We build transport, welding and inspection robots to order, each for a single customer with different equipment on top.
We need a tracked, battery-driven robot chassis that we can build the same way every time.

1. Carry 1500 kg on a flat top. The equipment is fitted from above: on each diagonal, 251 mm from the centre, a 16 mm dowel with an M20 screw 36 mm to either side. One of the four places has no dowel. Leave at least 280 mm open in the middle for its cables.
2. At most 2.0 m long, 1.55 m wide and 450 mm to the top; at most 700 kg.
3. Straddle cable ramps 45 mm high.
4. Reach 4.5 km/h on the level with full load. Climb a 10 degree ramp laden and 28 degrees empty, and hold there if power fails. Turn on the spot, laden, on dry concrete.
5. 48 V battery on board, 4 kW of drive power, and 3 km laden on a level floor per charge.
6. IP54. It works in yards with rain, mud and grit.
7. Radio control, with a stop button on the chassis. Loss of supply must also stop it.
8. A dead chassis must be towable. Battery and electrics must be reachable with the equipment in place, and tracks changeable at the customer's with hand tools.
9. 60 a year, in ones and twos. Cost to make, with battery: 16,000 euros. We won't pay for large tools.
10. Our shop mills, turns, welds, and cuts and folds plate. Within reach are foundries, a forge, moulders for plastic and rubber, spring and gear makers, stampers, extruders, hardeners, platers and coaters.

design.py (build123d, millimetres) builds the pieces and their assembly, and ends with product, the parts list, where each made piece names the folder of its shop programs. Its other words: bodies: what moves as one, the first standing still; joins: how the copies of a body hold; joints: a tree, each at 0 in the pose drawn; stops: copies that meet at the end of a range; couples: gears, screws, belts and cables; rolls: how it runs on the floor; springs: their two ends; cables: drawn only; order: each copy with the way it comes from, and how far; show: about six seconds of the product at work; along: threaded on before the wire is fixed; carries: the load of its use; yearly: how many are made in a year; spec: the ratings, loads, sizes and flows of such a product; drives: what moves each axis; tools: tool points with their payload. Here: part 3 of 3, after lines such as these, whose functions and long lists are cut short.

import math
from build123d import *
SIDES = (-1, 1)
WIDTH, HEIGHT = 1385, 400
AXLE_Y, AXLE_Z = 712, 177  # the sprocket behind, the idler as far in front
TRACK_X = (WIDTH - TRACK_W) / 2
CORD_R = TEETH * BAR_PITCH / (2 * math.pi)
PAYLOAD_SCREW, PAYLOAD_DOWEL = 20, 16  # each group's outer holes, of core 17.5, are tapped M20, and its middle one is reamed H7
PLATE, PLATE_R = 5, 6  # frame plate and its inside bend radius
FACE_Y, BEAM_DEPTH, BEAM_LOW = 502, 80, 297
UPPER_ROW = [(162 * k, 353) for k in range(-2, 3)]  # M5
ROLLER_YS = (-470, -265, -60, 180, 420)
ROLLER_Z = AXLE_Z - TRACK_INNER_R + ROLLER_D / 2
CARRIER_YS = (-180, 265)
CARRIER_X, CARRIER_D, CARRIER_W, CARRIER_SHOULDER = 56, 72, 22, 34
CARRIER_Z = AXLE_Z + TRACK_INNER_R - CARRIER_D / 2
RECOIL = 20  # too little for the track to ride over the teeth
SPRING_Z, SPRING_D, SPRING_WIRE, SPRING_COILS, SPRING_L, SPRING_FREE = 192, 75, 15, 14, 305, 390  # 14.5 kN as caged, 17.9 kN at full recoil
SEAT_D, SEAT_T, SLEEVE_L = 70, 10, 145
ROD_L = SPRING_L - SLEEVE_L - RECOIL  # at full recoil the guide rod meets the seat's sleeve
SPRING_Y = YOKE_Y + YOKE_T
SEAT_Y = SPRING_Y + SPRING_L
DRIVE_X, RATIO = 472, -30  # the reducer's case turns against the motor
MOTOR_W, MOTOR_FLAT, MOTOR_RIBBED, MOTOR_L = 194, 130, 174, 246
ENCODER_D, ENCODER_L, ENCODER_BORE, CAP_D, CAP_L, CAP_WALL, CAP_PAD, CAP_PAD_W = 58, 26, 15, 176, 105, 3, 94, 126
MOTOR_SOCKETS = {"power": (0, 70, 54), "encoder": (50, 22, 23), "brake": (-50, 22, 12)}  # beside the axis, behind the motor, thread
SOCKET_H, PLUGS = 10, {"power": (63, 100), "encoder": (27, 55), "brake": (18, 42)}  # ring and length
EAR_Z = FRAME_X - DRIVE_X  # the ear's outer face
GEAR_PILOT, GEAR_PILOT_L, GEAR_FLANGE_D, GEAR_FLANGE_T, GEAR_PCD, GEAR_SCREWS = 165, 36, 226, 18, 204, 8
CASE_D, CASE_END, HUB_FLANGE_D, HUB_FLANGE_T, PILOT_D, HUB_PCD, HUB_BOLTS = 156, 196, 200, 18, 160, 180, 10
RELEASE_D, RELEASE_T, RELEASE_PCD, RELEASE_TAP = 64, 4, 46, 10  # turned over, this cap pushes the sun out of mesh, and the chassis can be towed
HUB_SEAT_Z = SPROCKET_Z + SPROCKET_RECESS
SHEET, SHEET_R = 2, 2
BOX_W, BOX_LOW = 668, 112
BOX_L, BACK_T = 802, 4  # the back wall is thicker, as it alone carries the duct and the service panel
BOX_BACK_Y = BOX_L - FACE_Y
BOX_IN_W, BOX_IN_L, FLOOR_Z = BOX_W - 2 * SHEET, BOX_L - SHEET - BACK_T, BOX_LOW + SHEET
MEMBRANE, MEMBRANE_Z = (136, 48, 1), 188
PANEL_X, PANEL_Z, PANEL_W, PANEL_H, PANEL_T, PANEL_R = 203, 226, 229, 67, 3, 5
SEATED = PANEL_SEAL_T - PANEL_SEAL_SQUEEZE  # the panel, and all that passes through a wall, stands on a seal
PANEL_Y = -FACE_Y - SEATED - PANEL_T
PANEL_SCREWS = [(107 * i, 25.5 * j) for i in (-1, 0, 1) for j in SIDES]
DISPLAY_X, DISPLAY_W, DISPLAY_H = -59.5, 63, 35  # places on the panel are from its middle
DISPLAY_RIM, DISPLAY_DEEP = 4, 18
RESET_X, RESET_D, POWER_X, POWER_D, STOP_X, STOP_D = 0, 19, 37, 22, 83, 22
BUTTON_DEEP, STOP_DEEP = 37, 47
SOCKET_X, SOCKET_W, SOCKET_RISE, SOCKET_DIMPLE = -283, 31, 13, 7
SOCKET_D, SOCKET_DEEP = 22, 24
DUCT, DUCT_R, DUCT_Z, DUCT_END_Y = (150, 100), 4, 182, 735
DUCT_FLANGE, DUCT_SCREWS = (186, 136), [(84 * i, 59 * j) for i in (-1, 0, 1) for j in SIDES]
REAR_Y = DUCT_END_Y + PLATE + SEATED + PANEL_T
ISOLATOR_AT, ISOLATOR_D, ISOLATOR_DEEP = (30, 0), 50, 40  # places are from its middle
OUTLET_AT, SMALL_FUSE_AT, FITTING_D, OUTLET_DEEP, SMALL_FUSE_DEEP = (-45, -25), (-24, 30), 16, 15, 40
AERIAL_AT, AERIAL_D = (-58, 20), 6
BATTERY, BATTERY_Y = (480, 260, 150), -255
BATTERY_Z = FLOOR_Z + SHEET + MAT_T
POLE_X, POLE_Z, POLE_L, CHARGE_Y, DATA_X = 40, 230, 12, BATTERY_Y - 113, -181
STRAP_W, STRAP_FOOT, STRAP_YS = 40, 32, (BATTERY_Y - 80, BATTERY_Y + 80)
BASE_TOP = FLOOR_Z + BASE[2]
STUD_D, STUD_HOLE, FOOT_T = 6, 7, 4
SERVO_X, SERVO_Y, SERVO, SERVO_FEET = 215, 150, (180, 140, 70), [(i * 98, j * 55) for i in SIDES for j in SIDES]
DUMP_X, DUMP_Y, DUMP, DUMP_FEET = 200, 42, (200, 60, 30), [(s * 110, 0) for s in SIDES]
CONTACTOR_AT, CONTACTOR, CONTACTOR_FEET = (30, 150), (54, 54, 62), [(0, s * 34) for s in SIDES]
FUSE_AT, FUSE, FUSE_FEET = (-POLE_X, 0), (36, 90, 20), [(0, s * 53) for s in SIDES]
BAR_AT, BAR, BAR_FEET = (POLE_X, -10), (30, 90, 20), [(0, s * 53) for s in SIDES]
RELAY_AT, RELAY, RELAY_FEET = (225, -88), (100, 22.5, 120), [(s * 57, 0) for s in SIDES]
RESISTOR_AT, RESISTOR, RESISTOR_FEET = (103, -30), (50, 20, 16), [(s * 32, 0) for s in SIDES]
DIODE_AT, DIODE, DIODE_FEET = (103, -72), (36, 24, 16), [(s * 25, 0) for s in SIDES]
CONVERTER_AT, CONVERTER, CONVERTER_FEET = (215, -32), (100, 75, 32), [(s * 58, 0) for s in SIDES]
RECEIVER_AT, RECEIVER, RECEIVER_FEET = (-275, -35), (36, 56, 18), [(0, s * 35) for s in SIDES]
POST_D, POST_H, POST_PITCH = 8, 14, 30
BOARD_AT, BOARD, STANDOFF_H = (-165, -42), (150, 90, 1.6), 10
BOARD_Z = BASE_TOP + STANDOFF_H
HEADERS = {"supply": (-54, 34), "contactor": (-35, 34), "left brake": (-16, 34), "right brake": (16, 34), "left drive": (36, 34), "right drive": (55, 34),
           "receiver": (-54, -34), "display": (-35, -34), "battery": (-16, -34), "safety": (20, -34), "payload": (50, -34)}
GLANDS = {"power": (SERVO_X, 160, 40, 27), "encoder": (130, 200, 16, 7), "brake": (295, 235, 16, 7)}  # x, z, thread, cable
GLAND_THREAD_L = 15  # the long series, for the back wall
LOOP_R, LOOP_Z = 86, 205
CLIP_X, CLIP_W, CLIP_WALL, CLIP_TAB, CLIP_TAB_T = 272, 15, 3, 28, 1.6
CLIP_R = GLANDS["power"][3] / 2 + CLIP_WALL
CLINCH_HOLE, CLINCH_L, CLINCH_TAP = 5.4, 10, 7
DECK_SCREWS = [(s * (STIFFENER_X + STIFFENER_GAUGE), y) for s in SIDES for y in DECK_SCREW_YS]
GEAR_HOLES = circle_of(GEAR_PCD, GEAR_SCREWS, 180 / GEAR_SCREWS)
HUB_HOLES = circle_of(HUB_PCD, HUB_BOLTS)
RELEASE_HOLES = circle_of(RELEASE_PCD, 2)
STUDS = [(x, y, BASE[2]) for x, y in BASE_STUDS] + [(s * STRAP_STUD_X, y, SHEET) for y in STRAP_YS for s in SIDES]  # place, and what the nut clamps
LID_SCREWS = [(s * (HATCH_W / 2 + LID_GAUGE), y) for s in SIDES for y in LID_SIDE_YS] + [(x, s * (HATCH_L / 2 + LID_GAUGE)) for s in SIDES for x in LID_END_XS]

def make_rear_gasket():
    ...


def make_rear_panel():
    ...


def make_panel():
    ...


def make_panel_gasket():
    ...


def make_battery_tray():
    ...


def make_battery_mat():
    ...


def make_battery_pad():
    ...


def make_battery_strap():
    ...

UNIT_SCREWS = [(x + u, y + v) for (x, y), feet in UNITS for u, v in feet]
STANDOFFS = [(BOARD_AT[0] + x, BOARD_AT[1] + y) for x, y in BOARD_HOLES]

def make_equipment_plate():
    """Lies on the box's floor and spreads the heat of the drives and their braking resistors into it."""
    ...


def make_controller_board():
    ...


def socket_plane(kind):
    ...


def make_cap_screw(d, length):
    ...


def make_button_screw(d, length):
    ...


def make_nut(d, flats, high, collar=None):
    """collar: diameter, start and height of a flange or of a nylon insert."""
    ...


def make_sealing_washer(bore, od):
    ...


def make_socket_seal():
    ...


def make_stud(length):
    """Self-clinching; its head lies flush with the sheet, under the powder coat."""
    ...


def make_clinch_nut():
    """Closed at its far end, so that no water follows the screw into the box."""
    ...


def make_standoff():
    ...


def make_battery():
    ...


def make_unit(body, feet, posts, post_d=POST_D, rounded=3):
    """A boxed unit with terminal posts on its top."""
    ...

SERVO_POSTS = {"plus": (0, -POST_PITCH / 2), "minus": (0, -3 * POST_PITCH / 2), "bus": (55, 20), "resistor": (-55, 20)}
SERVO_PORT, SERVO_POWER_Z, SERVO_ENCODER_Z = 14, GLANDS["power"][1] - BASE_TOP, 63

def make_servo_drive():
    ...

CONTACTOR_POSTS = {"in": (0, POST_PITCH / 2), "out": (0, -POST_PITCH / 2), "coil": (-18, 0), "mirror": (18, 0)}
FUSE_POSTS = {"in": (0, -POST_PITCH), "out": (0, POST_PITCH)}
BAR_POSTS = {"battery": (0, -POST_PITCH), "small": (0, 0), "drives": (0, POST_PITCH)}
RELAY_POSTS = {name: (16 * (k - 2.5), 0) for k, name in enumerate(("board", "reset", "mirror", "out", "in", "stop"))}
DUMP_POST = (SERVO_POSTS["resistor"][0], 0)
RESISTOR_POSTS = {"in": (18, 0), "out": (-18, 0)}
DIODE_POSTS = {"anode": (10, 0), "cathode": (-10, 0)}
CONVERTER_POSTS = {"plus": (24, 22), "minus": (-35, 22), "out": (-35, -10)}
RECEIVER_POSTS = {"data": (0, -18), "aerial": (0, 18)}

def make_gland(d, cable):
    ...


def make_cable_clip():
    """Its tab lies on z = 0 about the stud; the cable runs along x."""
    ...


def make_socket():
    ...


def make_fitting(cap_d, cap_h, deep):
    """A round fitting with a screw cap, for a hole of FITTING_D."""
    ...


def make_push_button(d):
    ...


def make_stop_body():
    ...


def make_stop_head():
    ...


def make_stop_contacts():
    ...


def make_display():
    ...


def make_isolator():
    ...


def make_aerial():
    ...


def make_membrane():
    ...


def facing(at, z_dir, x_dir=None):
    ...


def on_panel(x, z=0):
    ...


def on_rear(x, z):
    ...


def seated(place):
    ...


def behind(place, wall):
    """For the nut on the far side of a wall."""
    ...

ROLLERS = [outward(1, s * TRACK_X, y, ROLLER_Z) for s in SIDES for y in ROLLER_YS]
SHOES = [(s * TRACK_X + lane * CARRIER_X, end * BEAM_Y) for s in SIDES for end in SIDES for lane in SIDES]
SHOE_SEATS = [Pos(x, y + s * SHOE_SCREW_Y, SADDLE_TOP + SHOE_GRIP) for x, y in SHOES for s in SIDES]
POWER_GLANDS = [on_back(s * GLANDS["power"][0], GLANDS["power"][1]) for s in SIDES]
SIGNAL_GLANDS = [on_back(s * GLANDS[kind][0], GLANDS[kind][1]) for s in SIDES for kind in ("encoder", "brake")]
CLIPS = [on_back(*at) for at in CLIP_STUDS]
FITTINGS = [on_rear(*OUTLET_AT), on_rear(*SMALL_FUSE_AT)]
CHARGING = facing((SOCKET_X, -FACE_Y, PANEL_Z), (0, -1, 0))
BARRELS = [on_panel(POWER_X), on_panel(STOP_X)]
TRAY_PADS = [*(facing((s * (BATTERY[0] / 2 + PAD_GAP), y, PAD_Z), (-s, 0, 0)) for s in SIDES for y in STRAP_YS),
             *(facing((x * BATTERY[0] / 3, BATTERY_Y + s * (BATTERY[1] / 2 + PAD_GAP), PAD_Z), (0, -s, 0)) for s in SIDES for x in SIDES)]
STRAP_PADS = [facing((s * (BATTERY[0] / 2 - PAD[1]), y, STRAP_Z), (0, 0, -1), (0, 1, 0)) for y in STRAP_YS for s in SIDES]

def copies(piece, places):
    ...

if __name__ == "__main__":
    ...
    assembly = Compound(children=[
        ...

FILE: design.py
        facing((0, SHEET - FACE_Y, MEMBRANE_Z), (0, 1, 0)) * make_membrane(),  # Vent membrane-1
        *copies(make_clinch_nut(), [facing((PANEL_X + x, SHEET - FACE_Y, PANEL_Z + z), (0, 1, 0)) for x, z in PANEL_SCREWS]),  # Clinch nut
        facing((PANEL_X, -FACE_Y, PANEL_Z), (0, -1, 0)) * make_panel_gasket(),  # Panel gasket-1
        on_panel(0) * Pos(0, 0, -PANEL_T) * make_panel(),  # Panel-1
        *copies(make_button_screw(4, 10), [*(on_panel(*at) for at in PANEL_SCREWS), *(on_rear(*at) for at in DUCT_SCREWS)]),  # Panel screw
        on_panel(DISPLAY_X) * make_display(),  # Display-1
        on_panel(RESET_X) * make_sealing_washer(RESET_D, 22),  # Reset button seal-1
        seated(on_panel(RESET_X)) * make_push_button(RESET_D),  # Reset button-1
        behind(on_panel(RESET_X), PANEL_T) * make_nut(RESET_D, 22, 3),  # Reset button nut-1
        *copies(make_sealing_washer(22, 25), BARRELS),  # Barrel seal
        seated(on_panel(POWER_X)) * make_push_button(POWER_D),  # Power button-1
        seated(on_panel(STOP_X)) * make_stop_body(),  # Stop button body-1
        seated(on_panel(STOP_X)) * make_stop_head(),  # Stop button head-1
        seated(on_panel(STOP_X)) * make_stop_contacts(),  # Stop button contacts-1
        CHARGING * make_socket_seal(),  # Socket seal-1
        seated(CHARGING) * make_socket(),  # Socket-1
        *copies(make_nut(22, 25, 4), [*(behind(p, PANEL_T) for p in BARRELS), behind(CHARGING, SHEET)]),  # Panel nut
        *copies(make_sealing_washer(40, 48), POWER_GLANDS),  # Power gland seal
        *copies(make_gland(*GLANDS["power"][2:]), map(seated, POWER_GLANDS)),  # Power gland
        *copies(make_nut(40, 50, 7), [behind(p, BACK_T) for p in POWER_GLANDS]),  # Power gland nut
        *copies(make_sealing_washer(16, 20), SIGNAL_GLANDS),  # Signal gland seal
        *copies(make_gland(*GLANDS["encoder"][2:]), map(seated, SIGNAL_GLANDS)),  # Signal gland
        *copies(make_nut(16, 22, 5), [behind(p, BACK_T) for p in SIGNAL_GLANDS]),  # Signal gland nut
        facing((0, DUCT_END_Y + PLATE, DUCT_Z), (0, 1, 0)) * make_rear_gasket(),  # Rear gasket-1
        facing((0, REAR_Y, DUCT_Z), (0, -1, 0)) * make_rear_panel(),  # Rear panel-1
        on_rear(*ISOLATOR_AT) * make_sealing_washer(ISOLATOR_D, 62),  # Isolator seal-1
        seated(on_rear(*ISOLATOR_AT)) * make_isolator(),  # Isolator-1
        behind(on_rear(*ISOLATOR_AT), PANEL_T) * make_nut(ISOLATOR_D, 60, 6),  # Isolator nut-1
        on_rear(*AERIAL_AT) * make_sealing_washer(AERIAL_D, 10),  # Aerial seal-1
        seated(on_rear(*AERIAL_AT)) * make_aerial(),  # Aerial-1
        behind(on_rear(*AERIAL_AT), PANEL_T) * make_nut(AERIAL_D, 8, 2.5),  # Aerial nut-1
        *copies(make_sealing_washer(FITTING_D, 20), FITTINGS),  # Fitting seal
        seated(FITTINGS[0]) * make_fitting(15, 16, OUTLET_DEEP),  # Payload socket-1
        seated(FITTINGS[1]) * make_fitting(18, 20, SMALL_FUSE_DEEP),  # Control fuse-1
        *copies(make_nut(FITTING_D, 19, 3), [behind(p, PANEL_T) for p in FITTINGS]),  # Fitting nut
        Pos(0, BATTERY_Y, FLOOR_Z) * make_battery_tray(),  # Battery tray-1
        Pos(0, BATTERY_Y, FLOOR_Z + SHEET) * make_battery_mat(),  # Battery mat-1
        Pos(0, BATTERY_Y, BATTERY_Z) * make_battery(),  # Battery-1
        *copies(make_battery_pad(), TRAY_PADS + STRAP_PADS),  # Battery pad
        *copies(make_battery_strap(), [Pos(0, y, FLOOR_Z) for y in STRAP_YS]),  # Battery strap
        *copies(make_stud(20), [Pos(x, y, BOX_LOW) for x, y, _ in STUDS]),  # Floor stud
        *copies(make_stud(15), [p * Pos(0, 0, -BACK_T) for p in CLIPS]),  # Clip stud

        *copies(make_cable_clip(), CLIPS),  # Cable clip
        *copies(make_nut(6, 10, 6, (14.2, 0, 1.2)), [*(Pos(x, y, FLOOR_Z + grip) for x, y, grip in STUDS), *(p * Pos(0, 0, CLIP_TAB_T) for p in CLIPS)]),  # Stud nut
        Pos(0, 0, FLOOR_Z) * make_equipment_plate(),  # Equipment plate-1
        *copies(make_servo_drive(), [Pos(s * SERVO_X, SERVO_Y, BASE_TOP) for s in SIDES]),  # Servo drive
        *copies(make_unit(DUMP, DUMP_FEET, [DUMP_POST]), [Pos(s * DUMP_X, DUMP_Y, BASE_TOP) for s in SIDES]),  # Braking resistor
        Pos(*CONTACTOR_AT, BASE_TOP) * make_unit(CONTACTOR, CONTACTOR_FEET, CONTACTOR_POSTS.values(), rounded=24),  # Contactor-1
        Pos(*FUSE_AT, BASE_TOP) * make_unit(FUSE, FUSE_FEET, FUSE_POSTS.values()),  # Main fuse-1
        Pos(*RELAY_AT, BASE_TOP) * make_unit(RELAY, RELAY_FEET, RELAY_POSTS.values(), rounded=1),  # Safety relay-1
        Pos(*BAR_AT, BASE_TOP) * make_unit(BAR, BAR_FEET, BAR_POSTS.values()),  # Minus bar-1
        Pos(*RESISTOR_AT, BASE_TOP) * make_unit(RESISTOR, RESISTOR_FEET, RESISTOR_POSTS.values(), 3),  # Precharge resistor-1
        Pos(*DIODE_AT, BASE_TOP) * make_unit(DIODE, DIODE_FEET, DIODE_POSTS.values(), 5),  # Precharge diode-1
        Pos(*CONVERTER_AT, BASE_TOP) * make_unit(CONVERTER, CONVERTER_FEET, CONVERTER_POSTS.values()),  # Converter-1
        Pos(*RECEIVER_AT, BASE_TOP) * make_unit(RECEIVER, RECEIVER_FEET, RECEIVER_POSTS.values(), 6),  # Radio receiver-1
        *copies(make_cap_screw(5, 10), [Pos(x, y, BASE_TOP + FOOT_T) for x, y in UNIT_SCREWS]),  # Unit screw
        *copies(make_standoff(), [Pos(x, y, BASE_TOP) for x, y in STANDOFFS]),  # Standoff
        Pos(*BOARD_AT, BOARD_Z) * make_controller_board(),  # Controller board-1
        *copies(make_cap_screw(3, 6), [Pos(x, y, BOARD_Z + BOARD[2]) for x, y in STANDOFFS]),  # Board screw
    ])


# ---------------------------------------------------------------- product
GREY, GREEN, BLACK = "#3b3b3c paint", "#72b62e paint", "#202022 paint"
STEEL, STRONG, FORMING, IRON, ALUMINIUM = "mild steel S235", "structural steel S355", "structural steel S355MC", "ductile iron", "aluminium 5052-H32"
MADE = {
    "Deck": (STRONG, GREY), "Deck stiffener": (STEEL, GREY), "Cross web": (FORMING, GREY), "Cross cap": (STEEL, GREY), "Cross chord": (FORMING, GREY), "Leg back": (FORMING, GREY),
    "Nut plate": (STEEL, GREY), "Track frame": (STEEL, GREY), "Fork cheek": (STRONG, GREY), "Thrust wall": (STRONG, GREY), "End wall": (STEEL, GREY),
    "Drive ear": (STRONG, GREY), "Ear gusset": (STRONG, GREY), "Carrier bracket": (STEEL, GREY), "Leg saddle": (STEEL, GREY),
    "Track shoe": ("HDPE", "black plastic"),
    "Bottom roller": (IRON, BLACK), "Roller shaft": ("steel C45", "blackened steel"), "Idler": (IRON, BLACK), "Idler shaft": ("steel C45", "blackened steel"),
    "Carrier roller": ("steel C45", "blackened steel"), "Carrier bush": ("steel C45", "blackened steel"), "Carrier spacer": (STEEL, "zinc steel"),
    "Yoke arm": (STEEL, "zinc steel"), "Yoke back": (STRONG, "zinc steel"), "Guide rod": (STEEL, "zinc steel"), "Slide key": ("steel C45", "blackened steel"),
    "Recoil spring": ("spring steel", BLACK), "Spring seat": ("steel C45", "zinc steel"),
    "Sprocket": ("steel C45", BLACK), "Motor plate": (STRONG, GREY), "Hood": (STEEL, GREY),
    "Box shell": (STEEL, GREEN), "Box front": (STEEL, GREEN), "Box back": (STEEL, GREEN), "Box top": (STEEL, GREEN), "Side ledge": (STEEL, GREEN), "End ledge": (STEEL, GREEN),
    "Hanger rail": (STEEL, GREEN), "Duct": (STEEL, GREEN), "Duct flange": (STEEL, GREEN), "Rear panel": (ALUMINIUM, BLACK), "Rear gasket": ("rubber EPDM", "black rubber"),
    "Lid": (STEEL, GREEN), "Lid gasket": ("foam", "black foam"), "Panel": (ALUMINIUM, BLACK), "Panel gasket": ("rubber EPDM", "black rubber"),
    "Battery tray": (STEEL, GREEN), "Battery mat": ("rubber EPDM", "black rubber"), "Battery strap": (STEEL, "zinc steel"), "Equipment plate": (ALUMINIUM, "aluminium"),
    "Battery pad": ("foam", "black foam"), "Controller board": ("FR4", "green plastic"),
}
STANDARD = {  # steel screws are of grade 8.8; all screws, and the adjuster in its seat, go in with thread locker
    "zinc steel": {
        "Deck screw": "ISO4762 M10x16", "Idler screw": "ISO4762 M12x35", "Carrier bolt": "ISO4017 M10x160", "Carrier nut": "ISO7040 M10",
        "Cage screw": "ISO4762 M16x60", "Adjuster": "ROD M20x140", "Adjuster nut": "ISO4032 M20", "Adjuster lock nut": "ISO4035 M20", "Sprocket bolt": "ISO4762 M10x30",
        "Reducer screw": "ISO4762 M12x45", "Reducer cap screw": "ISO4762 M6x12", "Motor screw": "ISO4762 M12x35", "Rail screw": "ISO7380 M8x20",
        "Floor stud": "STUD M6x20", "Clip stud": "STUD M6x15", "Unit screw": "ISO4762 M5x10", "Board screw": "ISO4762 M3x6", "Shoe screw": "ISO4762 M6x45", "Shoe washer": "ISO7089 M6"},
    "blackened steel": {"Roller washer": "ISO7089 M16", "Roller screw": "ISO4762 M16x30"},
    "stainless steel": {"Hood screw": "ISO7380 M5x8", "Lid screw": "ISO7380 M5x10", "Panel screw": "ISO7380 M4x10"},
    "ground steel": {"Key pin": "ISO2338 10x20"},
    "black rubber": {"Reducer O-ring": "ORING 160x3"},
}


def thread(male, d, pitch, start, end):
    """Between two points, or two heights on the piece's own axis."""
    start, end = ([0, 0, p] if isinstance(p, (int, float)) else list(p) for p in (start, end))
    return {"male": male, "d": d, "pitch": pitch, "from": start, "to": end}


def bought(name, material, finish, grams, *threads):
    return {"bought": name, "material": material, "finish": finish, "grams": grams, **({"threads": list(threads)} if threads else {})}


MOTOR = "servo motor 48 V 2 kW, 28 N m, 3000 rpm at most, 0.18 N m/A, 200 frame, IP65, with 24 V spring-applied brake 32 N m, 40 W, and 2500-line encoder"
REDUCER = "planetary reducer for track drives, 30:1, two stages, turning case with its own bearings, face seal and disengaging cap, 1000 N m rated, 2000 N m peak, 25 kN radial"
WHEEL_BEARING, CARRIER_BEARING = "ball bearing 6206-2RS C3, 30 x 62 x 16", "ball bearing 6203-2RS C3, 17 x 40 x 12"
STOP = "emergency stop button 22 mm, 34 mm head, twist release, 2 NC 10 A, IP65"
RACE = "bearing steel 100Cr6"
BOUGHT = {
    "Track": bought("rubber track 200 wide, 41 steel bars at 92 pitch, steel cord", "rubber", "#2e2e2f rubber", 42000),
    "Wheel bearing inner ring": bought(WHEEL_BEARING, RACE, "ground steel", 65), "Wheel bearing outer ring": bought(WHEEL_BEARING, RACE, "ground steel", 135),
    "Wheel circlip": {**bought("bore circlip DIN 472 62 x 2, groove 65 x 2.15", "spring steel", "blackened steel", 12), "flexible": True},
    "Carrier circlip": {**bought("bore circlip DIN 472 40 x 1.75, groove 42.5 x 1.85", "spring steel", "blackened steel", 5), "flexible": True},
    "Carrier bearing inner ring": bought(CARRIER_BEARING, RACE, "ground steel", 20), "Carrier bearing outer ring": bought(CARRIER_BEARING, RACE, "ground steel", 45),
    "Wheel seal": bought("rotary shaft seal 30 x 62 x 7, type AS, nbr", "rubber", "black rubber", 24),
    "Idler washer": bought("large washer ISO7093 M12, 37 x 3", "steel", "zinc steel", 22),
    "Motor washer": bought("spring lock washer DIN 7980 M12, 12.2 x 18 x 2.5", "spring steel", "zinc steel", 2.7),
    "Reducer housing": bought(REDUCER, "ductile iron", BLACK, 11500, *(thread(False, 12, 1.75, (x, y, EAR_Z), (x, y, EAR_Z + GEAR_FLANGE_T)) for x, y in GEAR_HOLES)),
    "Reducer input": bought(REDUCER, "steel", "ground steel", 800), "Reducer cap": bought(REDUCER, "steel", "zinc steel", 115),
    "Reducer output": bought(REDUCER, "steel", BLACK, 9600, *(thread(False, 10, 1.5, (x, y, HUB_SEAT_Z), (x, y, HUB_SEAT_Z - HUB_FLANGE_T)) for x, y in HUB_HOLES),
                             *(thread(False, 6, 1, (x, y, CASE_END), (x, y, CASE_END - RELEASE_TAP)) for x, y in RELEASE_HOLES)),
    "Motor housing": bought(MOTOR, "aluminium", GREY, 6000), "Motor stator": bought(MOTOR, "electrical steel and copper", "copper", 8500),
    "Motor rotor": bought(MOTOR, "steel", "ground steel", 5000), "Motor brake": bought(MOTOR, "steel", "zinc steel", 4930),
    "Motor brake disc": bought(MOTOR, "steel", "blackened steel", 415), "Motor encoder": bought(MOTOR, "aluminium", "black plastic", 150),
    "Motor code disc": bought(MOTOR, "steel", "chrome", 20),
    "Motor cap": bought(MOTOR, "aluminium", GREY, 900, *(thread(True, d, 1, socket_plane(kind).origin, socket_plane(kind).offset(SOCKET_H).origin) for kind, (*_, d) in MOTOR_SOCKETS.items())),
    "Power plug": bought("keyed circular motor plug, 3 poles, 200 A, for 35 mm2, IP67", "aluminium", "nickel", 480, thread(False, MOTOR_SOCKETS["power"][2], 1, 0, SOCKET_H)),
    "Signal plug": bought("keyed circular encoder plug M23, 12 poles, IP67", "zinc", "nickel", 85, thread(False, MOTOR_SOCKETS["encoder"][2], 1, 0, SOCKET_H)),
    "Brake plug": bought("keyed circular plug M12, T-coded, 12 A, IP67", "pa6", "black plastic", 25, thread(False, MOTOR_SOCKETS["brake"][2], 1, 0, SOCKET_H)),
    **{f"{piece} seal": {"bought": f"EPDM sealing washer for M{d}, 1 thick", "material": "rubber EPDM", "finish": "black rubber"}
       for piece, d in (("Reset button", RESET_D), ("Barrel", 22), ("Power gland", 40), ("Signal gland", 16), ("Isolator", ISOLATOR_D), ("Aerial", AERIAL_D), ("Fitting", FITTING_D))},
    "Socket seal": {"bought": "EPDM flange gasket for a 22 mm socket, 31 square, 1 thick", "material": "rubber EPDM", "finish": "black rubber"},
    "Clinch nut": bought("blind self-clinching nut M4", "steel", "zinc steel", 1.7, thread(False, 4, 0.7, -0.9, CLINCH_TAP)),
    "Lid spacer": bought("round spacer 5.3 x 8 x 2", "stainless steel 304", "stainless steel", 0.45),
    "Vent membrane": bought("self-adhesive breather membrane 136 x 48, IP54", "felt", "black felt", 3),
    "Display": bought("battery monitor display, 63 x 35 window, 5 V serial", "abs", "#e6e4dc plastic", 45),
    "Reset button": bought("stainless vandal-proof button for a 19 mm hole, momentary, IP65, 5 A", "stainless steel 304", "stainless steel", 25, thread(True, RESET_D, 1, 0, -16)),
    "Reset button nut": bought("lock nut M19 x 1", "brass", "nickel", 4, thread(False, RESET_D, 1, 0, 3)),
    "Power button": bought("stainless vandal-proof button for a 22 mm hole, latching, IP65, 48 V 6 A", "stainless steel 304", "stainless steel", 34, thread(True, POWER_D, 1, 0, -16)),
    "Stop button body": bought(STOP, "pa6", "black plastic", 14, thread(True, STOP_D, 1, 0, -13)),
    "Stop button head": bought(STOP, "pa6", "#f01420 plastic", 9), "Stop button contacts": bought(STOP, "pa6", "grey plastic", 28),
    "Socket": bought("square-flange circular charging socket with screw cap, 4 poles, 25 A, IP67", "pa6", "#2a2a2c plastic", 30, thread(True, SOCKET_D, 1, 0, -14)),
    "Payload socket": bought("panel socket M12, A-coded, 5 poles, 4 A, with screw cap, IP67", "brass", "nickel", 22, thread(True, FITTING_D, 1.5, 0, -12)),
    "Fitting nut": bought("flat lock nut M16 x 1.5", "brass", "nickel", 3, thread(False, FITTING_D, 1.5, 0, 3)),
    "Panel nut": bought("lock nut M22 x 1", "brass", "nickel", 6, thread(False, 22, 1, 0, 4)),
    "Power gland": bought("dome-top gland M40 x 1.5, long thread, for 22 to 32 mm cable, IP68", "pa6", "black plastic", 55, thread(True, 40, 1.5, 0, -GLAND_THREAD_L)),
    "Power gland nut": bought("lock nut M40 x 1.5", "pa6", "black plastic", 7, thread(False, 40, 1.5, 0, 7)),
    "Signal gland": bought("dome-top gland M16 x 1.5, long thread, for 5 to 9 mm cable, IP68", "pa6", "black plastic", 8, thread(True, 16, 1.5, 0, -GLAND_THREAD_L)),
    "Signal gland nut": bought("lock nut M16 x 1.5", "pa6", "black plastic", 2, thread(False, 16, 1.5, 0, 5)),
    "Isolator": bought("battery isolator switch 48 V 250 A, IP66", "pa6", "red plastic", 220, thread(True, ISOLATOR_D, 1.5, 0, -14)),
    "Isolator nut": bought("lock nut M50 x 1.5", "pa6", "black plastic", 9, thread(False, ISOLATOR_D, 1.5, 0, 6)),
    "Aerial": bought("bulkhead stub aerial 868 MHz", "tpe", "black plastic", 9, thread(True, AERIAL_D, 0.75, 0, -10)),
    "Aerial nut": bought("panel nut M6 x 0.75", "brass", "nickel", 0.5, thread(False, AERIAL_D, 0.75, 0, 2.5)),
    "Battery": bought("lithium iron phosphate battery 48 V 60 Ah with protection board, thermistors, CAN port, fused charging port and two handles, 120 A, 250 A peak", "steel", "#25457a paint", 27000),
    "Cable clip": bought("rubber-lined P-clip DIN 3016, 27 x 15, for M6", "steel", "zinc steel", 18),
    "Stud nut": bought("serrated flange nut DIN 6923 M6", "steel", "zinc steel", 3, thread(False, 6, 1, 0, 6)),
    "Servo drive": bought("servo drive 48 V, 160 A, 220 A peak, CAN, with isolated enable input and 50 A brake chopper", "aluminium", BLACK, 1900),
    "Braking resistor": bought("aluminium-housed braking resistor 1.2 ohm 400 W, 2.8 kW for 15 s, with thermal switch", "aluminium", "aluminium", 620),
    "Safety relay": bought("two-channel safety relay 24 V with monitored reset and feedback loop, 3 NO contacts 6 A, on its screw foot", "pa6", "yellow plastic", 190),
    "Contactor": bought("sealed contactor 48 V 200 A, 24 V coil, with mirror contact", "pa6", "black plastic", 430),
    "Main fuse": bought("bolt-down fuse 150 A 58 V in its holder", "pa6", "black plastic", 110),
    "Control fuse": bought("panel fuse holder IP67 with a 5 A 125 V DC fuse", "pa6", "black plastic", 15, thread(True, FITTING_D, 1.5, 0, -12)),
    "Minus bar": bought("insulated bus bar 250 A, three M8 studs", "pa6", "black plastic", 160),
    "Precharge resistor": bought("aluminium-housed precharge resistor 47 ohm 50 W", "aluminium", "gold anodised aluminium", 30),
    "Precharge diode": bought("potted rectifier diode 200 V 10 A on an insulated base, with screw terminals", "pa6", "black plastic", 30),
    "Converter": bought("DC-DC converter 48 V to 24 V 8 A", "aluminium", "aluminium", 380),
    "Radio receiver": bought("radio control receiver 868 MHz, 5 V serial", "abs", "black plastic", 30),
    "Standoff": bought("hexagon standoff M3 x 10, male 6", "brass", "brass", 2, thread(True, 3, 0.5, 0, -6), thread(False, 3, 0.5, STANDOFF_H, STANDOFF_H - 7)),
}


def one(piece, k):
    return f"{piece}-{k + 1}"


def some(piece, count, k=0):
    """The k-th set of count copies."""
    return [one(piece, k * count + i) for i in range(count)]


def put(what, way=None, travel=None):
    step = {"put": [what] if isinstance(what, str) else what}
    return {**step, "from": list(way), "travel": travel} if way else step


def group(name, steps):
    return {"group": name, "steps": steps}


def across(side):
    return side, 0, 0


ABOVE, BELOW, AHEAD, ASTERN = (0, 0, 1), (0, 0, -1), (0, -1, 0), (0, 1, 0)
bodies, joints, joins, couples, stops, springs, drives = {"frame": ["Deck-1"]}, [], [], [], [], [], []
frame_steps, gear_steps, drive_steps = [], [], []


def hinge(name, members, at, on="frame"):
    bodies[name] = members
    joints.append({"name": name, "type": "hinge", "on": on, "moves": name, "at": list(at), "axis": [1, 0, 0]})


def join(how, piece, *others):
    joins.extend([piece, other, how] for other in others)


def wheel_unit(n, wheel, shaft):
    """Joins and steps of the n-th wheel on two bearings; gives the copies that turn and those that don't."""
    inner, outer, clips, seals = (some(piece, 2, n) for piece in ("Wheel bearing inner ring", "Wheel bearing outer ring", "Wheel circlip", "Wheel seal"))
    join("press", wheel, *outer, *seals)
    steps = [put(shaft), put([inner[0], outer[0]], across(-1), 45), put(wheel, across(1), 140), put([inner[1], outer[1]], across(1), 45)]
    steps += [put(ring, across(s), 30) for rings in (clips, seals) for ring, s in zip(rings, SIDES)]
    gear_steps.append(group(wheel, steps))
    return [wheel, *outer, *clips, *seals], [shaft, *inner]


def axle_screws(wheel, n):
    return [put(one(f"{wheel} {part}", 2 * n + i), across(s), 55) for i, s in enumerate(SIDES) for part in ("washer", "screw")]


for k, (s, side) in enumerate(zip(SIDES, ("left", "right"))):
    x, out, inboard = s * TRACK_X, across(s), across(-s)
    frame, track, sprocket, drive = one("Track frame", k), one("Track", k), one("Sprocket", k), f"{side} sprocket"

    # Track frame: MIG fillet welds, with the ear clamped on a mandrel in the jig
    cheeks, gussets, ear, end_wall = some("Fork cheek", 2, k), some("Ear gusset", 2, k), one("Drive ear", k), one("End wall", k)
    on_roof = [*some("Carrier bracket", 2, k), *some("Leg saddle", 2, k)]
    join("weld", frame, one("Thrust wall", k), end_wall, ear, *cheeks, *gussets, *on_roof)
    for gusset in gussets:
        join("weld", gusset, ear, end_wall)
    frame_steps.append(group(f"{side} frame", [put(frame), put([one("Thrust wall", k), *cheeks], BELOW, 145), put(gussets, ASTERN, 60), put(end_wall, ASTERN, 70),
                                               put(on_roof, ABOVE, 80), put(ear, inboard, 20)]))

    # Drive: motor, reducer, sprocket. The reducer's flange is clamped dry on the bare ear, and its screws hold 2400 N m by friction
    reducer, cap_screws = [one(f"Reducer {part}", k) for part in ("housing", "input", "output", "cap")], some("Reducer cap screw", len(RELEASE_HOLES), k)
    motor = [one(f"Motor {part}", k) for part in ("housing", "stator", "brake", "encoder", "cap", "rotor", "brake disc", "code disc")]
    hinge(drive, [sprocket, *reducer[2:], *cap_screws, *some("Sprocket bolt", HUB_BOLTS, k)], (x, AXLE_Y, AXLE_Z))
    hinge(f"{side} rotor", [*motor[5:], reducer[1]], (s * DRIVE_X, AXLE_Y, AXLE_Z))
    couples.append({"follows": f"{side} rotor", "drive": drive, "ratio": RATIO, "between": reducer[1:3], "unit": True})
    # A laden pivot on concrete takes 700 N m. Rated torque holds to 145 degrees a second (2 kW); from there to top speed the drive holds the power
    drives.append({"joint": drive, "by": [motor[1], motor[5]], "rated": 750, "peak": 1000, "speed": 588, "brake": True})
    drive_steps += [
        group(f"{side} reducer", [put(reducer), put(cap_screws, out, 15)]), put(f"@{side} reducer", out, 170), put(one("Reducer O-ring", k), inboard, 15),
        put(one("Motor plate", k), inboard, 25), put(some("Reducer screw", GEAR_SCREWS, k), inboard, 65),
        put(sprocket, out, 110), put(some("Sprocket bolt", HUB_BOLTS, k), out, 100),
        put(motor, inboard, 55), *(put(some(f"Motor {part}", 4, k), inboard, MOTOR_L + CAP_L + 50) for part in ("washer", "screw"))]

    # Tensioner and idler; the spring is closed to its length in a press, and the cage screw run in to hold it there
    n, arms, back, rod, keys, pins = len(ROLLERS) + k, some("Yoke arm", 2, k), one("Yoke back", k), one("Guide rod", k), some("Slide key", 2, k), some("Key pin", 2, k)
    slide, idler, spring, seat, cage = f"{side} tension", one("Idler", k), one("Recoil spring", k), one("Spring seat", k), one("Cage screw", k)
    join("weld", back, rod, *arms)
    turning, fixed = wheel_unit(n, idler, one("Idler shaft", k))
    bodies[slide] = [*arms, back, rod, *keys, *pins, *fixed, *some("Idler washer", 2, k), *some("Idler screw", 2, k)]
    # The range is the recoil, with the adjuster as set for a new track. The adjuster also moves the idler 15 forward and 45 back in its slots
    joints.append({"name": slide, "type": "slide", "on": "frame", "moves": slide, "at": [x, -AXLE_Y, AXLE_Z], "axis": [0, 1, 0], "range": [0, RECOIL]})
    stops += [{"joint": slide, "at": 0, "between": [rod, cage]}, {"joint": slide, "at": RECOIL, "between": [rod, seat]}]
    springs.append({"copy": spring, "from": [slide, [x, SPRING_Y, SPRING_Z]], "to": ["frame", [x, SEAT_Y, SPRING_Z]]})
    hinge(f"{side} idler", turning, (x, -AXLE_Y, AXLE_Z), slide)
    couples.append({"follows": f"{side} idler", "drive": drive, "between": [idler, sprocket], "belt": track})
    gear_steps += [
        group(f"{side} yoke", [put(back), put(rod, ASTERN, 20), put(arms, AHEAD, 15)]),
        group(f"{side} tensioner", [put(f"@{side} yoke"), put(spring, ASTERN, ROD_L + 10), put(seat, ASTERN, SLEEVE_L + 10), put(cage, AHEAD, 220),
                                    put(one("Adjuster", k), ASTERN, 30), put(one("Adjuster nut", k), ASTERN, 70)]),
        put(f"@{side} tensioner", AHEAD, 680), {"put": [one("Adjuster lock nut", k)], "path": [[0, 45, 0], [0, 0, -120]]}, put(f"@{idler}", AHEAD, 210)]
    for key, pin, way in zip(keys, pins, SIDES):
        join("press", key, pin)
        gear_steps += [group(key, [put(key), put(pin, across(-way), 20)]), put(f"@{key}", across(way), 25)]
    gear_steps += axle_screws("Idler", k)

    # Bottom rollers
    for i, y in enumerate(ROLLER_YS):
        n = k * len(ROLLER_YS) + i
        roller, name = one("Bottom roller", n), f"{side} roller {i + 1}"
        hinge(name, wheel_unit(n, roller, one("Roller shaft", n))[0], (x, y, ROLLER_Z))
        couples.append({"follows": name, "drive": drive, "between": [roller, sprocket], "belt": track})
        gear_steps += [put(f"@{roller}", BELOW, 100), *axle_screws("Roller", n)]

    # Carrier rollers
    for i, y in enumerate(CARRIER_YS):
        axle = k * len(CARRIER_YS) + i
        for j, way in enumerate(SIDES):
            n, name, aside = 2 * axle + j, f"{side} carrier {2 * i + j + 1}", across(way)
            roller, inner, outer, clip, spacer = (one(f"Carrier {part}", n) for part in ("roller", "bearing inner ring", "bearing outer ring", "circlip", "spacer"))
            bushes = some("Carrier bush", 2, n)
            hinge(name, [roller, outer, clip], (x + way * CARRIER_X, y, CARRIER_Z))
            couples.append({"follows": name, "drive": drive, "between": [roller, sprocket], "belt": track})
            join("press", roller, outer)
            gear_steps.append(group(roller, [put(roller), put([inner, outer], aside, 20), put(clip, aside, 10), put(bushes[0], across(-way), 15), put(bushes[1], aside, 15)]))
        rollers, spacers, bolt = some("Carrier roller", 2, axle), some("Carrier spacer", 2, axle), one("Carrier bolt", axle)
        gear_steps += [group(bolt, [put(bolt), put(f"@{rollers[0]}", across(1), 165), put(spacers[0], across(1), 135)]), put(f"@{bolt}", across(-1), 110),
                       put(spacers[1], across(1), 90), put(f"@{rollers[1]}", across(1), 55), put(one("Carrier nut", axle), across(1), 25)]

gear_steps += [put(some("Track shoe", len(SHOES)), ABOVE, 60), *(put(some(f"Shoe {part}", len(SHOE_SEATS)), ABOVE, 85) for part in ("washer", "screw"))]

# Cross members: MIG corner welds, then 4 mm fillets all round each leg, to its track frame and saddle
for k, end in enumerate(("front", "rear")):
    webs, backs, chord, cap, nuts = some("Cross web", 2, k), some("Leg back", 2, k), one("Cross chord", k), one("Cross cap", k), some("Nut plate", 2, k)
    saddles = some("Leg saddle", 4)[k::2]
    join("weld", chord, *nuts, *some("Track frame", 2))
    for web in webs:
        join("weld", web, chord, cap, *backs, *saddles, *some("Track frame", 2))
    for back, saddle in zip(backs, saddles):
        join("weld", back, cap, saddle)
    frame_steps += [group(f"{end} chord", [put(chord), put(nuts, ABOVE, 20)]),
                    group(f"{end} cross member", [put(webs[0]), put(f"@{end} chord", ASTERN, 20), put(backs, ASTERN, 20), put(webs[1], ASTERN, 20), put(cap, ABOVE, 20)])]
for stiffener in some("Deck stiffener", 2):
    join("weld", stiffener, "Cross web-2", "Cross web-3")
for ear in some("Drive ear", 2):
    join("weld", ear, "Cross web-4")
frame_steps += [put("@front cross member"), put("@left frame", BELOW, 80), put("@right frame", BELOW, 80), put("@rear cross member", ABOVE, 80), put(some("Deck stiffener", 2), ABOVE, 60)]

# Box: sealed TIG seams, also at rails, ledges and duct; the tray is spot-welded
join("weld", "Box shell-1", "Box front-1", "Box back-1", "Box top-1", "Battery tray-1", *some("Side ledge", 2), *some("Hanger rail", 2))
join("press", "Box shell-1", *some("Floor stud", len(STUDS)))  # wicking sealant closes each stud's root against water, and is not drawn
join("press", "Box back-1", *some("Clip stud", len(CLIPS)))
join("weld", "Box top-1", "Box front-1", "End ledge-1")
join("weld", "Box back-1", "End ledge-2", "Duct-1")
join("weld", "Duct-1", "Duct flange-1")
for wall, ledge in zip(("Box front-1", "Box back-1"), some("End ledge", 2)):
    join("weld", wall, *some("Hanger rail", 2))
    join("weld", ledge, *some("Side ledge", 2))
join("press", "Box front-1", *some("Clinch nut", len(PANEL_SCREWS)))  # the sheet flows into an undercut of the shank, which is drawn plain
join("glue", "Box front-1", "Vent membrane-1")
join("glue", "Panel-1", "Display-1")
pads = some("Battery pad", len(TRAY_PADS + STRAP_PADS))
tray_pads, strap_pads = pads[:len(TRAY_PADS)], pads[len(TRAY_PADS):]
join("glue", "Battery tray-1", "Battery mat-1", *tray_pads)
straps = some("Battery strap", len(STRAP_YS))
for k, strap in enumerate(straps):
    join("glue", strap, *strap_pads[2 * k:2 * k + 2])
stop_button = ["Stop button body-1", "Stop button head-1"]
box_steps = [
    group("panel", [put("Panel-1"), put("Display-1", ASTERN, 10), put(["Reset button seal-1", *some("Barrel seal", 2)], AHEAD, 10),
                    put(["Reset button-1", "Power button-1"], AHEAD, 40), put(stop_button, AHEAD, 20),
                    put(["Reset button nut-1", *some("Panel nut", 2)], ASTERN, 40), put("Stop button contacts-1", ASTERN, 10)]),
    group("rear panel", [put("Rear panel-1"), put(["Isolator seal-1", "Aerial seal-1", *some("Fitting seal", 2)], ASTERN, 10),
                         put(["Isolator-1", "Aerial-1", "Payload socket-1", "Control fuse-1"], ASTERN, 45), put(["Isolator nut-1", "Aerial nut-1", *some("Fitting nut", 2)], AHEAD, 45)]),
    group("equipment", [put("Equipment plate-1"),
                        put([*some("Servo drive", 2), *some("Braking resistor", 2), "Contactor-1", "Main fuse-1", "Safety relay-1", "Minus bar-1", "Precharge resistor-1",
                             "Precharge diode-1", "Converter-1", "Radio receiver-1"], ABOVE, 20),
                        put(some("Unit screw", len(UNIT_SCREWS)), ABOVE, 150), put(some("Standoff", len(STANDOFFS)), ABOVE, 10),
                        put("Controller board-1", ABOVE, 10), put(some("Board screw", len(STANDOFFS)), ABOVE, 10)]),
    *(group(strap, [put(strap), put(strap_pads[2 * k:2 * k + 2], BELOW, 10)]) for k, strap in enumerate(straps)),
    group("box front", [put("Box front-1"), put(some("Clinch nut", len(PANEL_SCREWS)), ASTERN, 15)]),
    group("box back", [put("Box back-1"), put(some("Clip stud", len(CLIPS)), AHEAD, 20)]),
    group("ledges", [put("End ledge-1"), put(some("Side ledge", 2), ASTERN, 30), put("End ledge-2", ASTERN, 30)]),
    group("box", [
        put("Box shell-1"), put(some("Floor stud", len(STUDS)), BELOW, 25), put("Battery tray-1", ABOVE, 190), put("@box front", AHEAD, 20), put("@box back", ASTERN, 20),
        put("Box top-1", ABOVE, 20), put("@ledges", ABOVE, 20),
        put("Hanger rail-1", across(-1), 20), put("Hanger rail-2", across(1), 20), put("Duct-1", ASTERN, 20), put("Duct flange-1", ASTERN, 20),
        put("Vent membrane-1", ASTERN, 10),
        put(["Panel gasket-1", "Socket seal-1"], AHEAD, 10), put("Socket-1", AHEAD, 30), {"put": ["Panel nut-3"], "path": [[0, 140, 0], [0, 0, 120]]},
        put("@panel", AHEAD, 55), put(some("Panel screw", len(PANEL_SCREWS)), AHEAD, 15),
        put([*some("Power gland seal", 2), *some("Signal gland seal", 4), "Rear gasket-1"], ASTERN, 10), put([*some("Power gland", 2), *some("Signal gland", 4)], ASTERN, 45),
        put([*some("Power gland nut", 2), *some("Signal gland nut", 4)], AHEAD, 45), put("@rear panel", ASTERN, 45), put(some("Panel screw", len(DUCT_SCREWS), 1), ASTERN, 15),
        put("@equipment", ABOVE, 200), put("Battery mat-1", ABOVE, 200), put(tray_pads, ABOVE, 200), put("Battery-1", ABOVE, 200),
        *(put(f"@{strap}", ABOVE, 200) for strap in straps), put(some("Stud nut", len(STUDS)), ABOVE, 200),
        put("Lid gasket-1", ABOVE, 15), put(some("Lid spacer", len(LID_SCREWS)), ABOVE, 15), put("Lid-1", ABOVE, 15), put(some("Lid screw", len(LID_SCREWS)), ABOVE, 20)]),
    # A pallet truck runs the box in from the front and lifts it. For service it comes out the same way; deck and payload stay
    {"put": ["@box"], "path": [[0, 0, -20], [0, -1330, 0]]}, put(some("Rail screw", 8), BELOW, 25)]
order = [*frame_steps, *gear_steps, *drive_steps,
         # With its idler set back, each endless track has 90 to spare: it is hooked on the sprocket, and levered over idler and carriers from the side
         {"put": some("Track", 2), "in_place": "wound"},
         put("Deck-1", ABOVE, 30), put(some("Deck screw", len(DECK_SCREWS)), BELOW, 25), *box_steps,
         put([*some("Power plug", 2), *some("Signal plug", 2), *some("Brake plug", 2)], AHEAD, 20),
         put(some("Cable clip", len(CLIPS)), ASTERN, 15), put([one("Stud nut", len(STUDS) + k) for k in range(len(CLIPS))], ASTERN, 15),
         {"put": ["Hood-1"], "path": [[0, 0, 12], [0, 320, 0]]}, put(some("Hood screw", len(UPPER_ROW)), ASTERN, 15)]

BEND = 3.5  # radius of the cables' bends, in diameters


def cable(d, colour, *corners, radius=None):
    """Straight runs from corner to corner, joined by bends."""
    points = [Vector(*corner) for corner in corners]
    ways = [(b - a).normalized() for a, b in zip(points, points[1:])]
    through = [(points[0], ways[0])]
    for p, a, b in zip(points[1:], ways, ways[1:]):
        reach = (radius or BEND * d) * math.tan(math.radians(a.get_angle(b)) / 2)
        through += [(p - a * reach, a), (p + b * reach, b)]
    return {"d": d, "finish": f"{colour} rubber", "through": [["frame", list(p), list(way)] for p, way in [*through, (points[-1], ways[-1])]]}


def post(at, body, spot, down=0):
    """The top of a unit's terminal post, or the place of a lug that lies down from there."""
    return Vector(at[0] + spot[0], at[1] + spot[1], BASE_TOP + body[2] + POST_H - down)


def posts(at, body, spots, down=0):
    return {name: post(at, body, spot, down) for name, spot in spots.items()}


def header(name):
    return Vector(BOARD_AT[0] + HEADERS[name][0], BOARD_AT[1] + HEADERS[name][1], BOARD_Z + BOARD[2])


def raised(p, z):
    return p.X, p.Y, z


def arched(d, colour, start, end, z):
    """Up to z, across, and down."""
    return cable(d, colour, start, raised(start, z), raised(end, z), end)


def to_panel(d, colour, start, x, deep, z, drop_y):
    """Over the battery, and down at drop_y to the back of what sits in the panel."""
    x += PANEL_X
    square = [(start.X, drop_y, z)] if abs(x - start.X) > 2 * BEND * d else []
    return cable(d, colour, start, raised(start, z), *square, (x, drop_y, z), (x, drop_y, PANEL_Z), (x, PANEL_Y + deep, PANEL_Z))


def to_rear(d, colour, at, deep, *inside):
    """Along the duct to the back of what sits in the service panel."""
    x, z = at[0], DUCT_Z + at[1]
    return cable(d, colour, *inside, (x, BOX_BACK_Y - 10, z), (x, REAR_Y + SEATED - deep, z))


def to_motor(side, kind, *inside):
    """Through its gland and under the rear cross member to its plug, in a bend or a full turn that gives as the plug is drawn."""
    (x, z, _, d), (beside, behind, _) = GLANDS[kind], MOTOR_SOCKETS[kind]
    plug_x, plug_y, plug_z = side * (DRIVE_X - MOTOR_L - behind), AXLE_Y - CAP_PAD - PLUGS[kind][1], AXLE_Z - side * beside
    plug = [(plug_x, FACE_Y - 15, plug_z), (plug_x, plug_y, plug_z)]
    if kind != "power":
        return cable(d, "black", *inside, (side * x, BOX_BACK_Y + 45, z), (side * x, BOX_BACK_Y + 125, plug_z), *plug)
    near, span = BOX_BACK_Y + CLIP_R, 2 * LOOP_R + 1
    turn = [(side * x, near + span, z), (side * (x + span), near + span, (z + LOOP_Z) / 2), (side * (x + span), near, LOOP_Z), (plug_x, near, LOOP_Z)]
    return cable(d, "orange", *inside, *turn, *plug, radius=LOOP_R)


# Supply rails
#   48 V, 100 A (200 A peak: each drive is set to draw 100 A at most): battery, 150 A fuse, isolator, contactor, both servo drives, minus bar; 25 mm2
#   48 V, 2.8 A: isolator, 5 A fuse, power button, converter; from there, 1 A through the safety relay, the precharge diode and resistor to the drives; 1.5 mm2
#     The diode bars the way back from the closed contactor: when the power button opens, converter, relay and contactor drop, and the brakes close
#   48 V, 20 A: front socket to the battery's fused charging port; 2 x 4 mm2
#   24 V, 5 A of 8: converter to the controller board, which feeds the safety relay, the contactor's coil (0.3 A), both brakes (1.7 A each) and the payload socket (1 A)
#   5 V, 0.5 A and 3.3 V: made on the board, for its processor, the radio receiver and the display
# Each motor: its own servo drive (150 A at rated torque, 200 A at peak), by a screened 3 x 35 mm2 cable; at top speed its own voltage is 45 V
# Each encoder: that drive's input, by a screened cable.  Each drive: CAN and enable from the board; it stops when the board falls silent
# Each braking resistor: that drive's chopper, from 58 V, 48 A; 2 x 6 mm2 and a pair for its thermal switch, which stops the chassis on its brakes
# Each brake: a switched and monitored output of the board, by its own cable.  The battery reports its charge by CAN, and the board shows it on the display
# Stop button: its two closed contacts are the safety relay's channels. The relay's contacts feed the contactor's coil and the brakes, the drives' enable
#   inputs, and the precharge. It closes again only on the reset button, and only if the contactor's mirror contact shows that to be open
LEAD, WIRE, LUG = 9, 3, 5  # battery leads, single wires, and how far down its post a lead's lug lies
POLE_Y, PORT_Y = BATTERY_Y + BATTERY[1] / 2 + POLE_L, SERVO_Y + SERVO[1] / 2 + SERVO_PORT
SIGNAL_Z, FEED_Z, BRAKE_LANE = 279, 285, 90  # heights of the runs between the battery and the lid; y of the brakes' run across the box
fuse, bar = posts(FUSE_AT, FUSE, FUSE_POSTS, LUG), posts(BAR_AT, BAR, BAR_POSTS, LUG)
contactor, resistor = posts(CONTACTOR_AT, CONTACTOR, CONTACTOR_POSTS, LUG), posts(RESISTOR_AT, RESISTOR, RESISTOR_POSTS)
relay, converter, receiver = posts(RELAY_AT, RELAY, RELAY_POSTS), posts(CONVERTER_AT, CONVERTER, CONVERTER_POSTS), posts(RECEIVER_AT, RECEIVER, RECEIVER_POSTS)
diode = posts(DIODE_AT, DIODE, DIODE_POSTS)
isolator_in, isolator_out = ((ISOLATOR_AT[0] + s * POST_PITCH / 2, ISOLATOR_AT[1]) for s in SIDES)
TOP = Vector(0, 0, LUG)
switched, tap_y, fuse_x, fuse_z = converter["plus"] - TOP, REAR_Y + SEATED - ISOLATOR_DEEP + LUG, SMALL_FUSE_AT[0], DUCT_Z + SMALL_FUSE_AT[1]
fuse_y = REAR_Y + SEATED - SMALL_FUSE_DEEP

cables = [
    *(cable(LEAD, colour, (end.X, POLE_Y, POLE_Z), (end.X, POLE_Y + 33, POLE_Z), (end.X, POLE_Y + 33, end.Z), end) for colour, end in (("red", fuse["in"]), ("black", bar["battery"]))),
    to_rear(LEAD, "red", isolator_in, ISOLATOR_DEEP, fuse["out"], fuse["out"] + (0, 170, 0)),
    to_rear(LEAD, "red", isolator_out, ISOLATOR_DEEP, contactor["in"], contactor["in"] + (0, 50, 0)),
    cable(WIRE, "red", (isolator_out[0], tap_y, DUCT_Z), (isolator_out[0], tap_y, fuse_z), (fuse_x + FITTING_D / 2 - 2, tap_y, fuse_z)),
    cable(WIRE, "red", (fuse_x, fuse_y, fuse_z), (fuse_x, 250, fuse_z), (fuse_x, 250, FEED_Z), (fuse_x, -430, FEED_Z), (PANEL_X + POWER_X - 3, -430, FEED_Z),
          (PANEL_X + POWER_X - 3, -430, PANEL_Z), (PANEL_X + POWER_X - 3, PANEL_Y + BUTTON_DEEP - SEATED, PANEL_Z)),
    to_panel(WIRE, "red", converter["plus"], POWER_X + 3, BUTTON_DEEP - SEATED, FEED_Z, -450),
    cable(WIRE, "red", switched, switched + (20, 0, 0), raised(switched + (20, 0, 0), 272), raised(relay["in"], 272), relay["in"]),
    arched(WIRE, "red", relay["out"], diode["anode"], 292),
    arched(WIRE, "red", diode["cathode"], resistor["in"], 175),
    cable(WIRE, "red", resistor["out"], raised(resistor["out"], 215), (contactor["out"].X, 80, 215), contactor["out"] - (0, 25, 0), contactor["out"]),
    arched(WIRE, "black", converter["minus"], bar["small"] + TOP, 195),
    cable(5, "grey", converter["out"], raised(converter["out"], 203), (header("supply").X, BOARD_AT[1] - 4, 203), raised(header("supply"), 203), header("supply")),
    arched(4, "grey", header("contactor"), contactor["coil"] + TOP, 250),
    arched(4, "grey", relay["mirror"], contactor["mirror"] + TOP, 276),
    arched(5, "grey", relay["board"], header("safety"), 276),
    arched(4, "grey", header("receiver"), receiver["data"], 195),
    cable(4, "grey", header("battery"), raised(header("battery"), POLE_Z), (DATA_X, POLE_Y, POLE_Z)),
    to_panel(4, "grey", header("display"), DISPLAY_X, PANEL_T + DISPLAY_DEEP, SIGNAL_Z, -460),
    to_panel(4, "grey", relay["reset"], RESET_X, BUTTON_DEEP - SEATED, SIGNAL_Z, -450),
    to_panel(5, "yellow", relay["stop"], STOP_X, STOP_DEEP - SEATED, SIGNAL_Z, -415),
    to_rear(5, "grey", OUTLET_AT, OUTLET_DEEP, header("payload"), raised(header("payload"), 180), (-75, header("payload").Y, 180), (-75, 40, 165), (-75, 230, 165)),
    to_rear(WIRE, "black", AERIAL_AT, 12, receiver["aerial"], raised(receiver["aerial"], 265), (AERIAL_AT[0], 170, 265)),
    cable(8, "black", (SOCKET_X, SOCKET_DEEP - SEATED - FACE_Y, PANEL_Z), (SOCKET_X, CHARGE_Y, PANEL_Z), (-BATTERY[0] / 2 - POLE_L, CHARGE_Y, PANEL_Z)),
]
for s, side in zip(SIDES, ("left", "right")):
    servo, brake = posts((s * SERVO_X, SERVO_Y), SERVO, SERVO_POSTS, LUG), header(f"{side} brake")
    plus, minus = servo["plus"], servo["minus"]
    (brake_x, brake_z, *_), (encoder_x, encoder_z, *_), port_z, lane = GLANDS["brake"], GLANDS["encoder"], BASE_TOP + SERVO_ENCODER_Z, PORT_Y + 26
    cables += [
        cable(LEAD, "red", contactor["out"], (s * 75, plus.Y, contactor["out"].Z), (s * 115, plus.Y, plus.Z), plus),
        cable(LEAD, "black", bar["drives"], bar["drives"] + (s * 20, 25, 0), (s * 80, 85, minus.Z), (s * 125, minus.Y, minus.Z), minus),
        arched(5, "grey", header(f"{side} drive"), servo["bus"] + TOP, 258),
        arched(10, "black", post((s * DUMP_X, DUMP_Y), DUMP, DUMP_POST), servo["resistor"] + TOP, 245),
        to_motor(s, "power", (s * SERVO_X, PORT_Y, BASE_TOP + SERVO_POWER_Z)),
        to_motor(s, "encoder", (s * SERVO_X, PORT_Y, port_z), (s * SERVO_X, lane, port_z), (s * encoder_x, lane, encoder_z)),
        to_motor(s, "brake", brake, raised(brake, brake_z), (brake.X, BRAKE_LANE, brake_z), (s * brake_x, BRAKE_LANE, brake_z))]

TURN = 2 * math.pi * CORD_R  # travel for one turn of the sprockets


def driven(distance):
    return {"roll": distance, "left sprocket": 360 * distance / TURN, "right sprocket": 360 * distance / TURN}


product = {
    "name": "Tracked robot chassis, 1500 kg payload",
    "yearly": 60,
    "pieces": {
        **{name: {"folder": name.lower().replace(" ", "_"), "material": material, "finish": finish} for name, (material, finish) in MADE.items()},
        **{name: {"bought": size, "finish": finish} for finish, sizes in STANDARD.items() for name, size in sizes.items()},
        **BOUGHT,
    },
    "bodies": bodies, "joints": joints, "joins": joins, "couples": couples, "stops": stops, "springs": springs, "drives": drives, "cables": cables, "order": order,
    "rolls": {"along": [0, -1, 0], "wheels": []},
    "tools": [{"on": "Deck-1", "at": [0, 0, HEIGHT], "payload_kg": 1500}],
    "carries": [{"on": ["Deck-1"], "newtons": 14700}],
    "show": [{"move": driven(TURN), "seconds": 2}, {"move": driven(-TURN / 2), "seconds": 2.5}, {"move": driven(0), "seconds": 1.5}],
    "spec": {"size": [WIDTH, 1780, HEIGHT], "grams": 580000, "volts": 48, "watts": 4000, "ip": 54, "mates": [["Deck-1", f"M{PAYLOAD_SCREW}"]]},
}
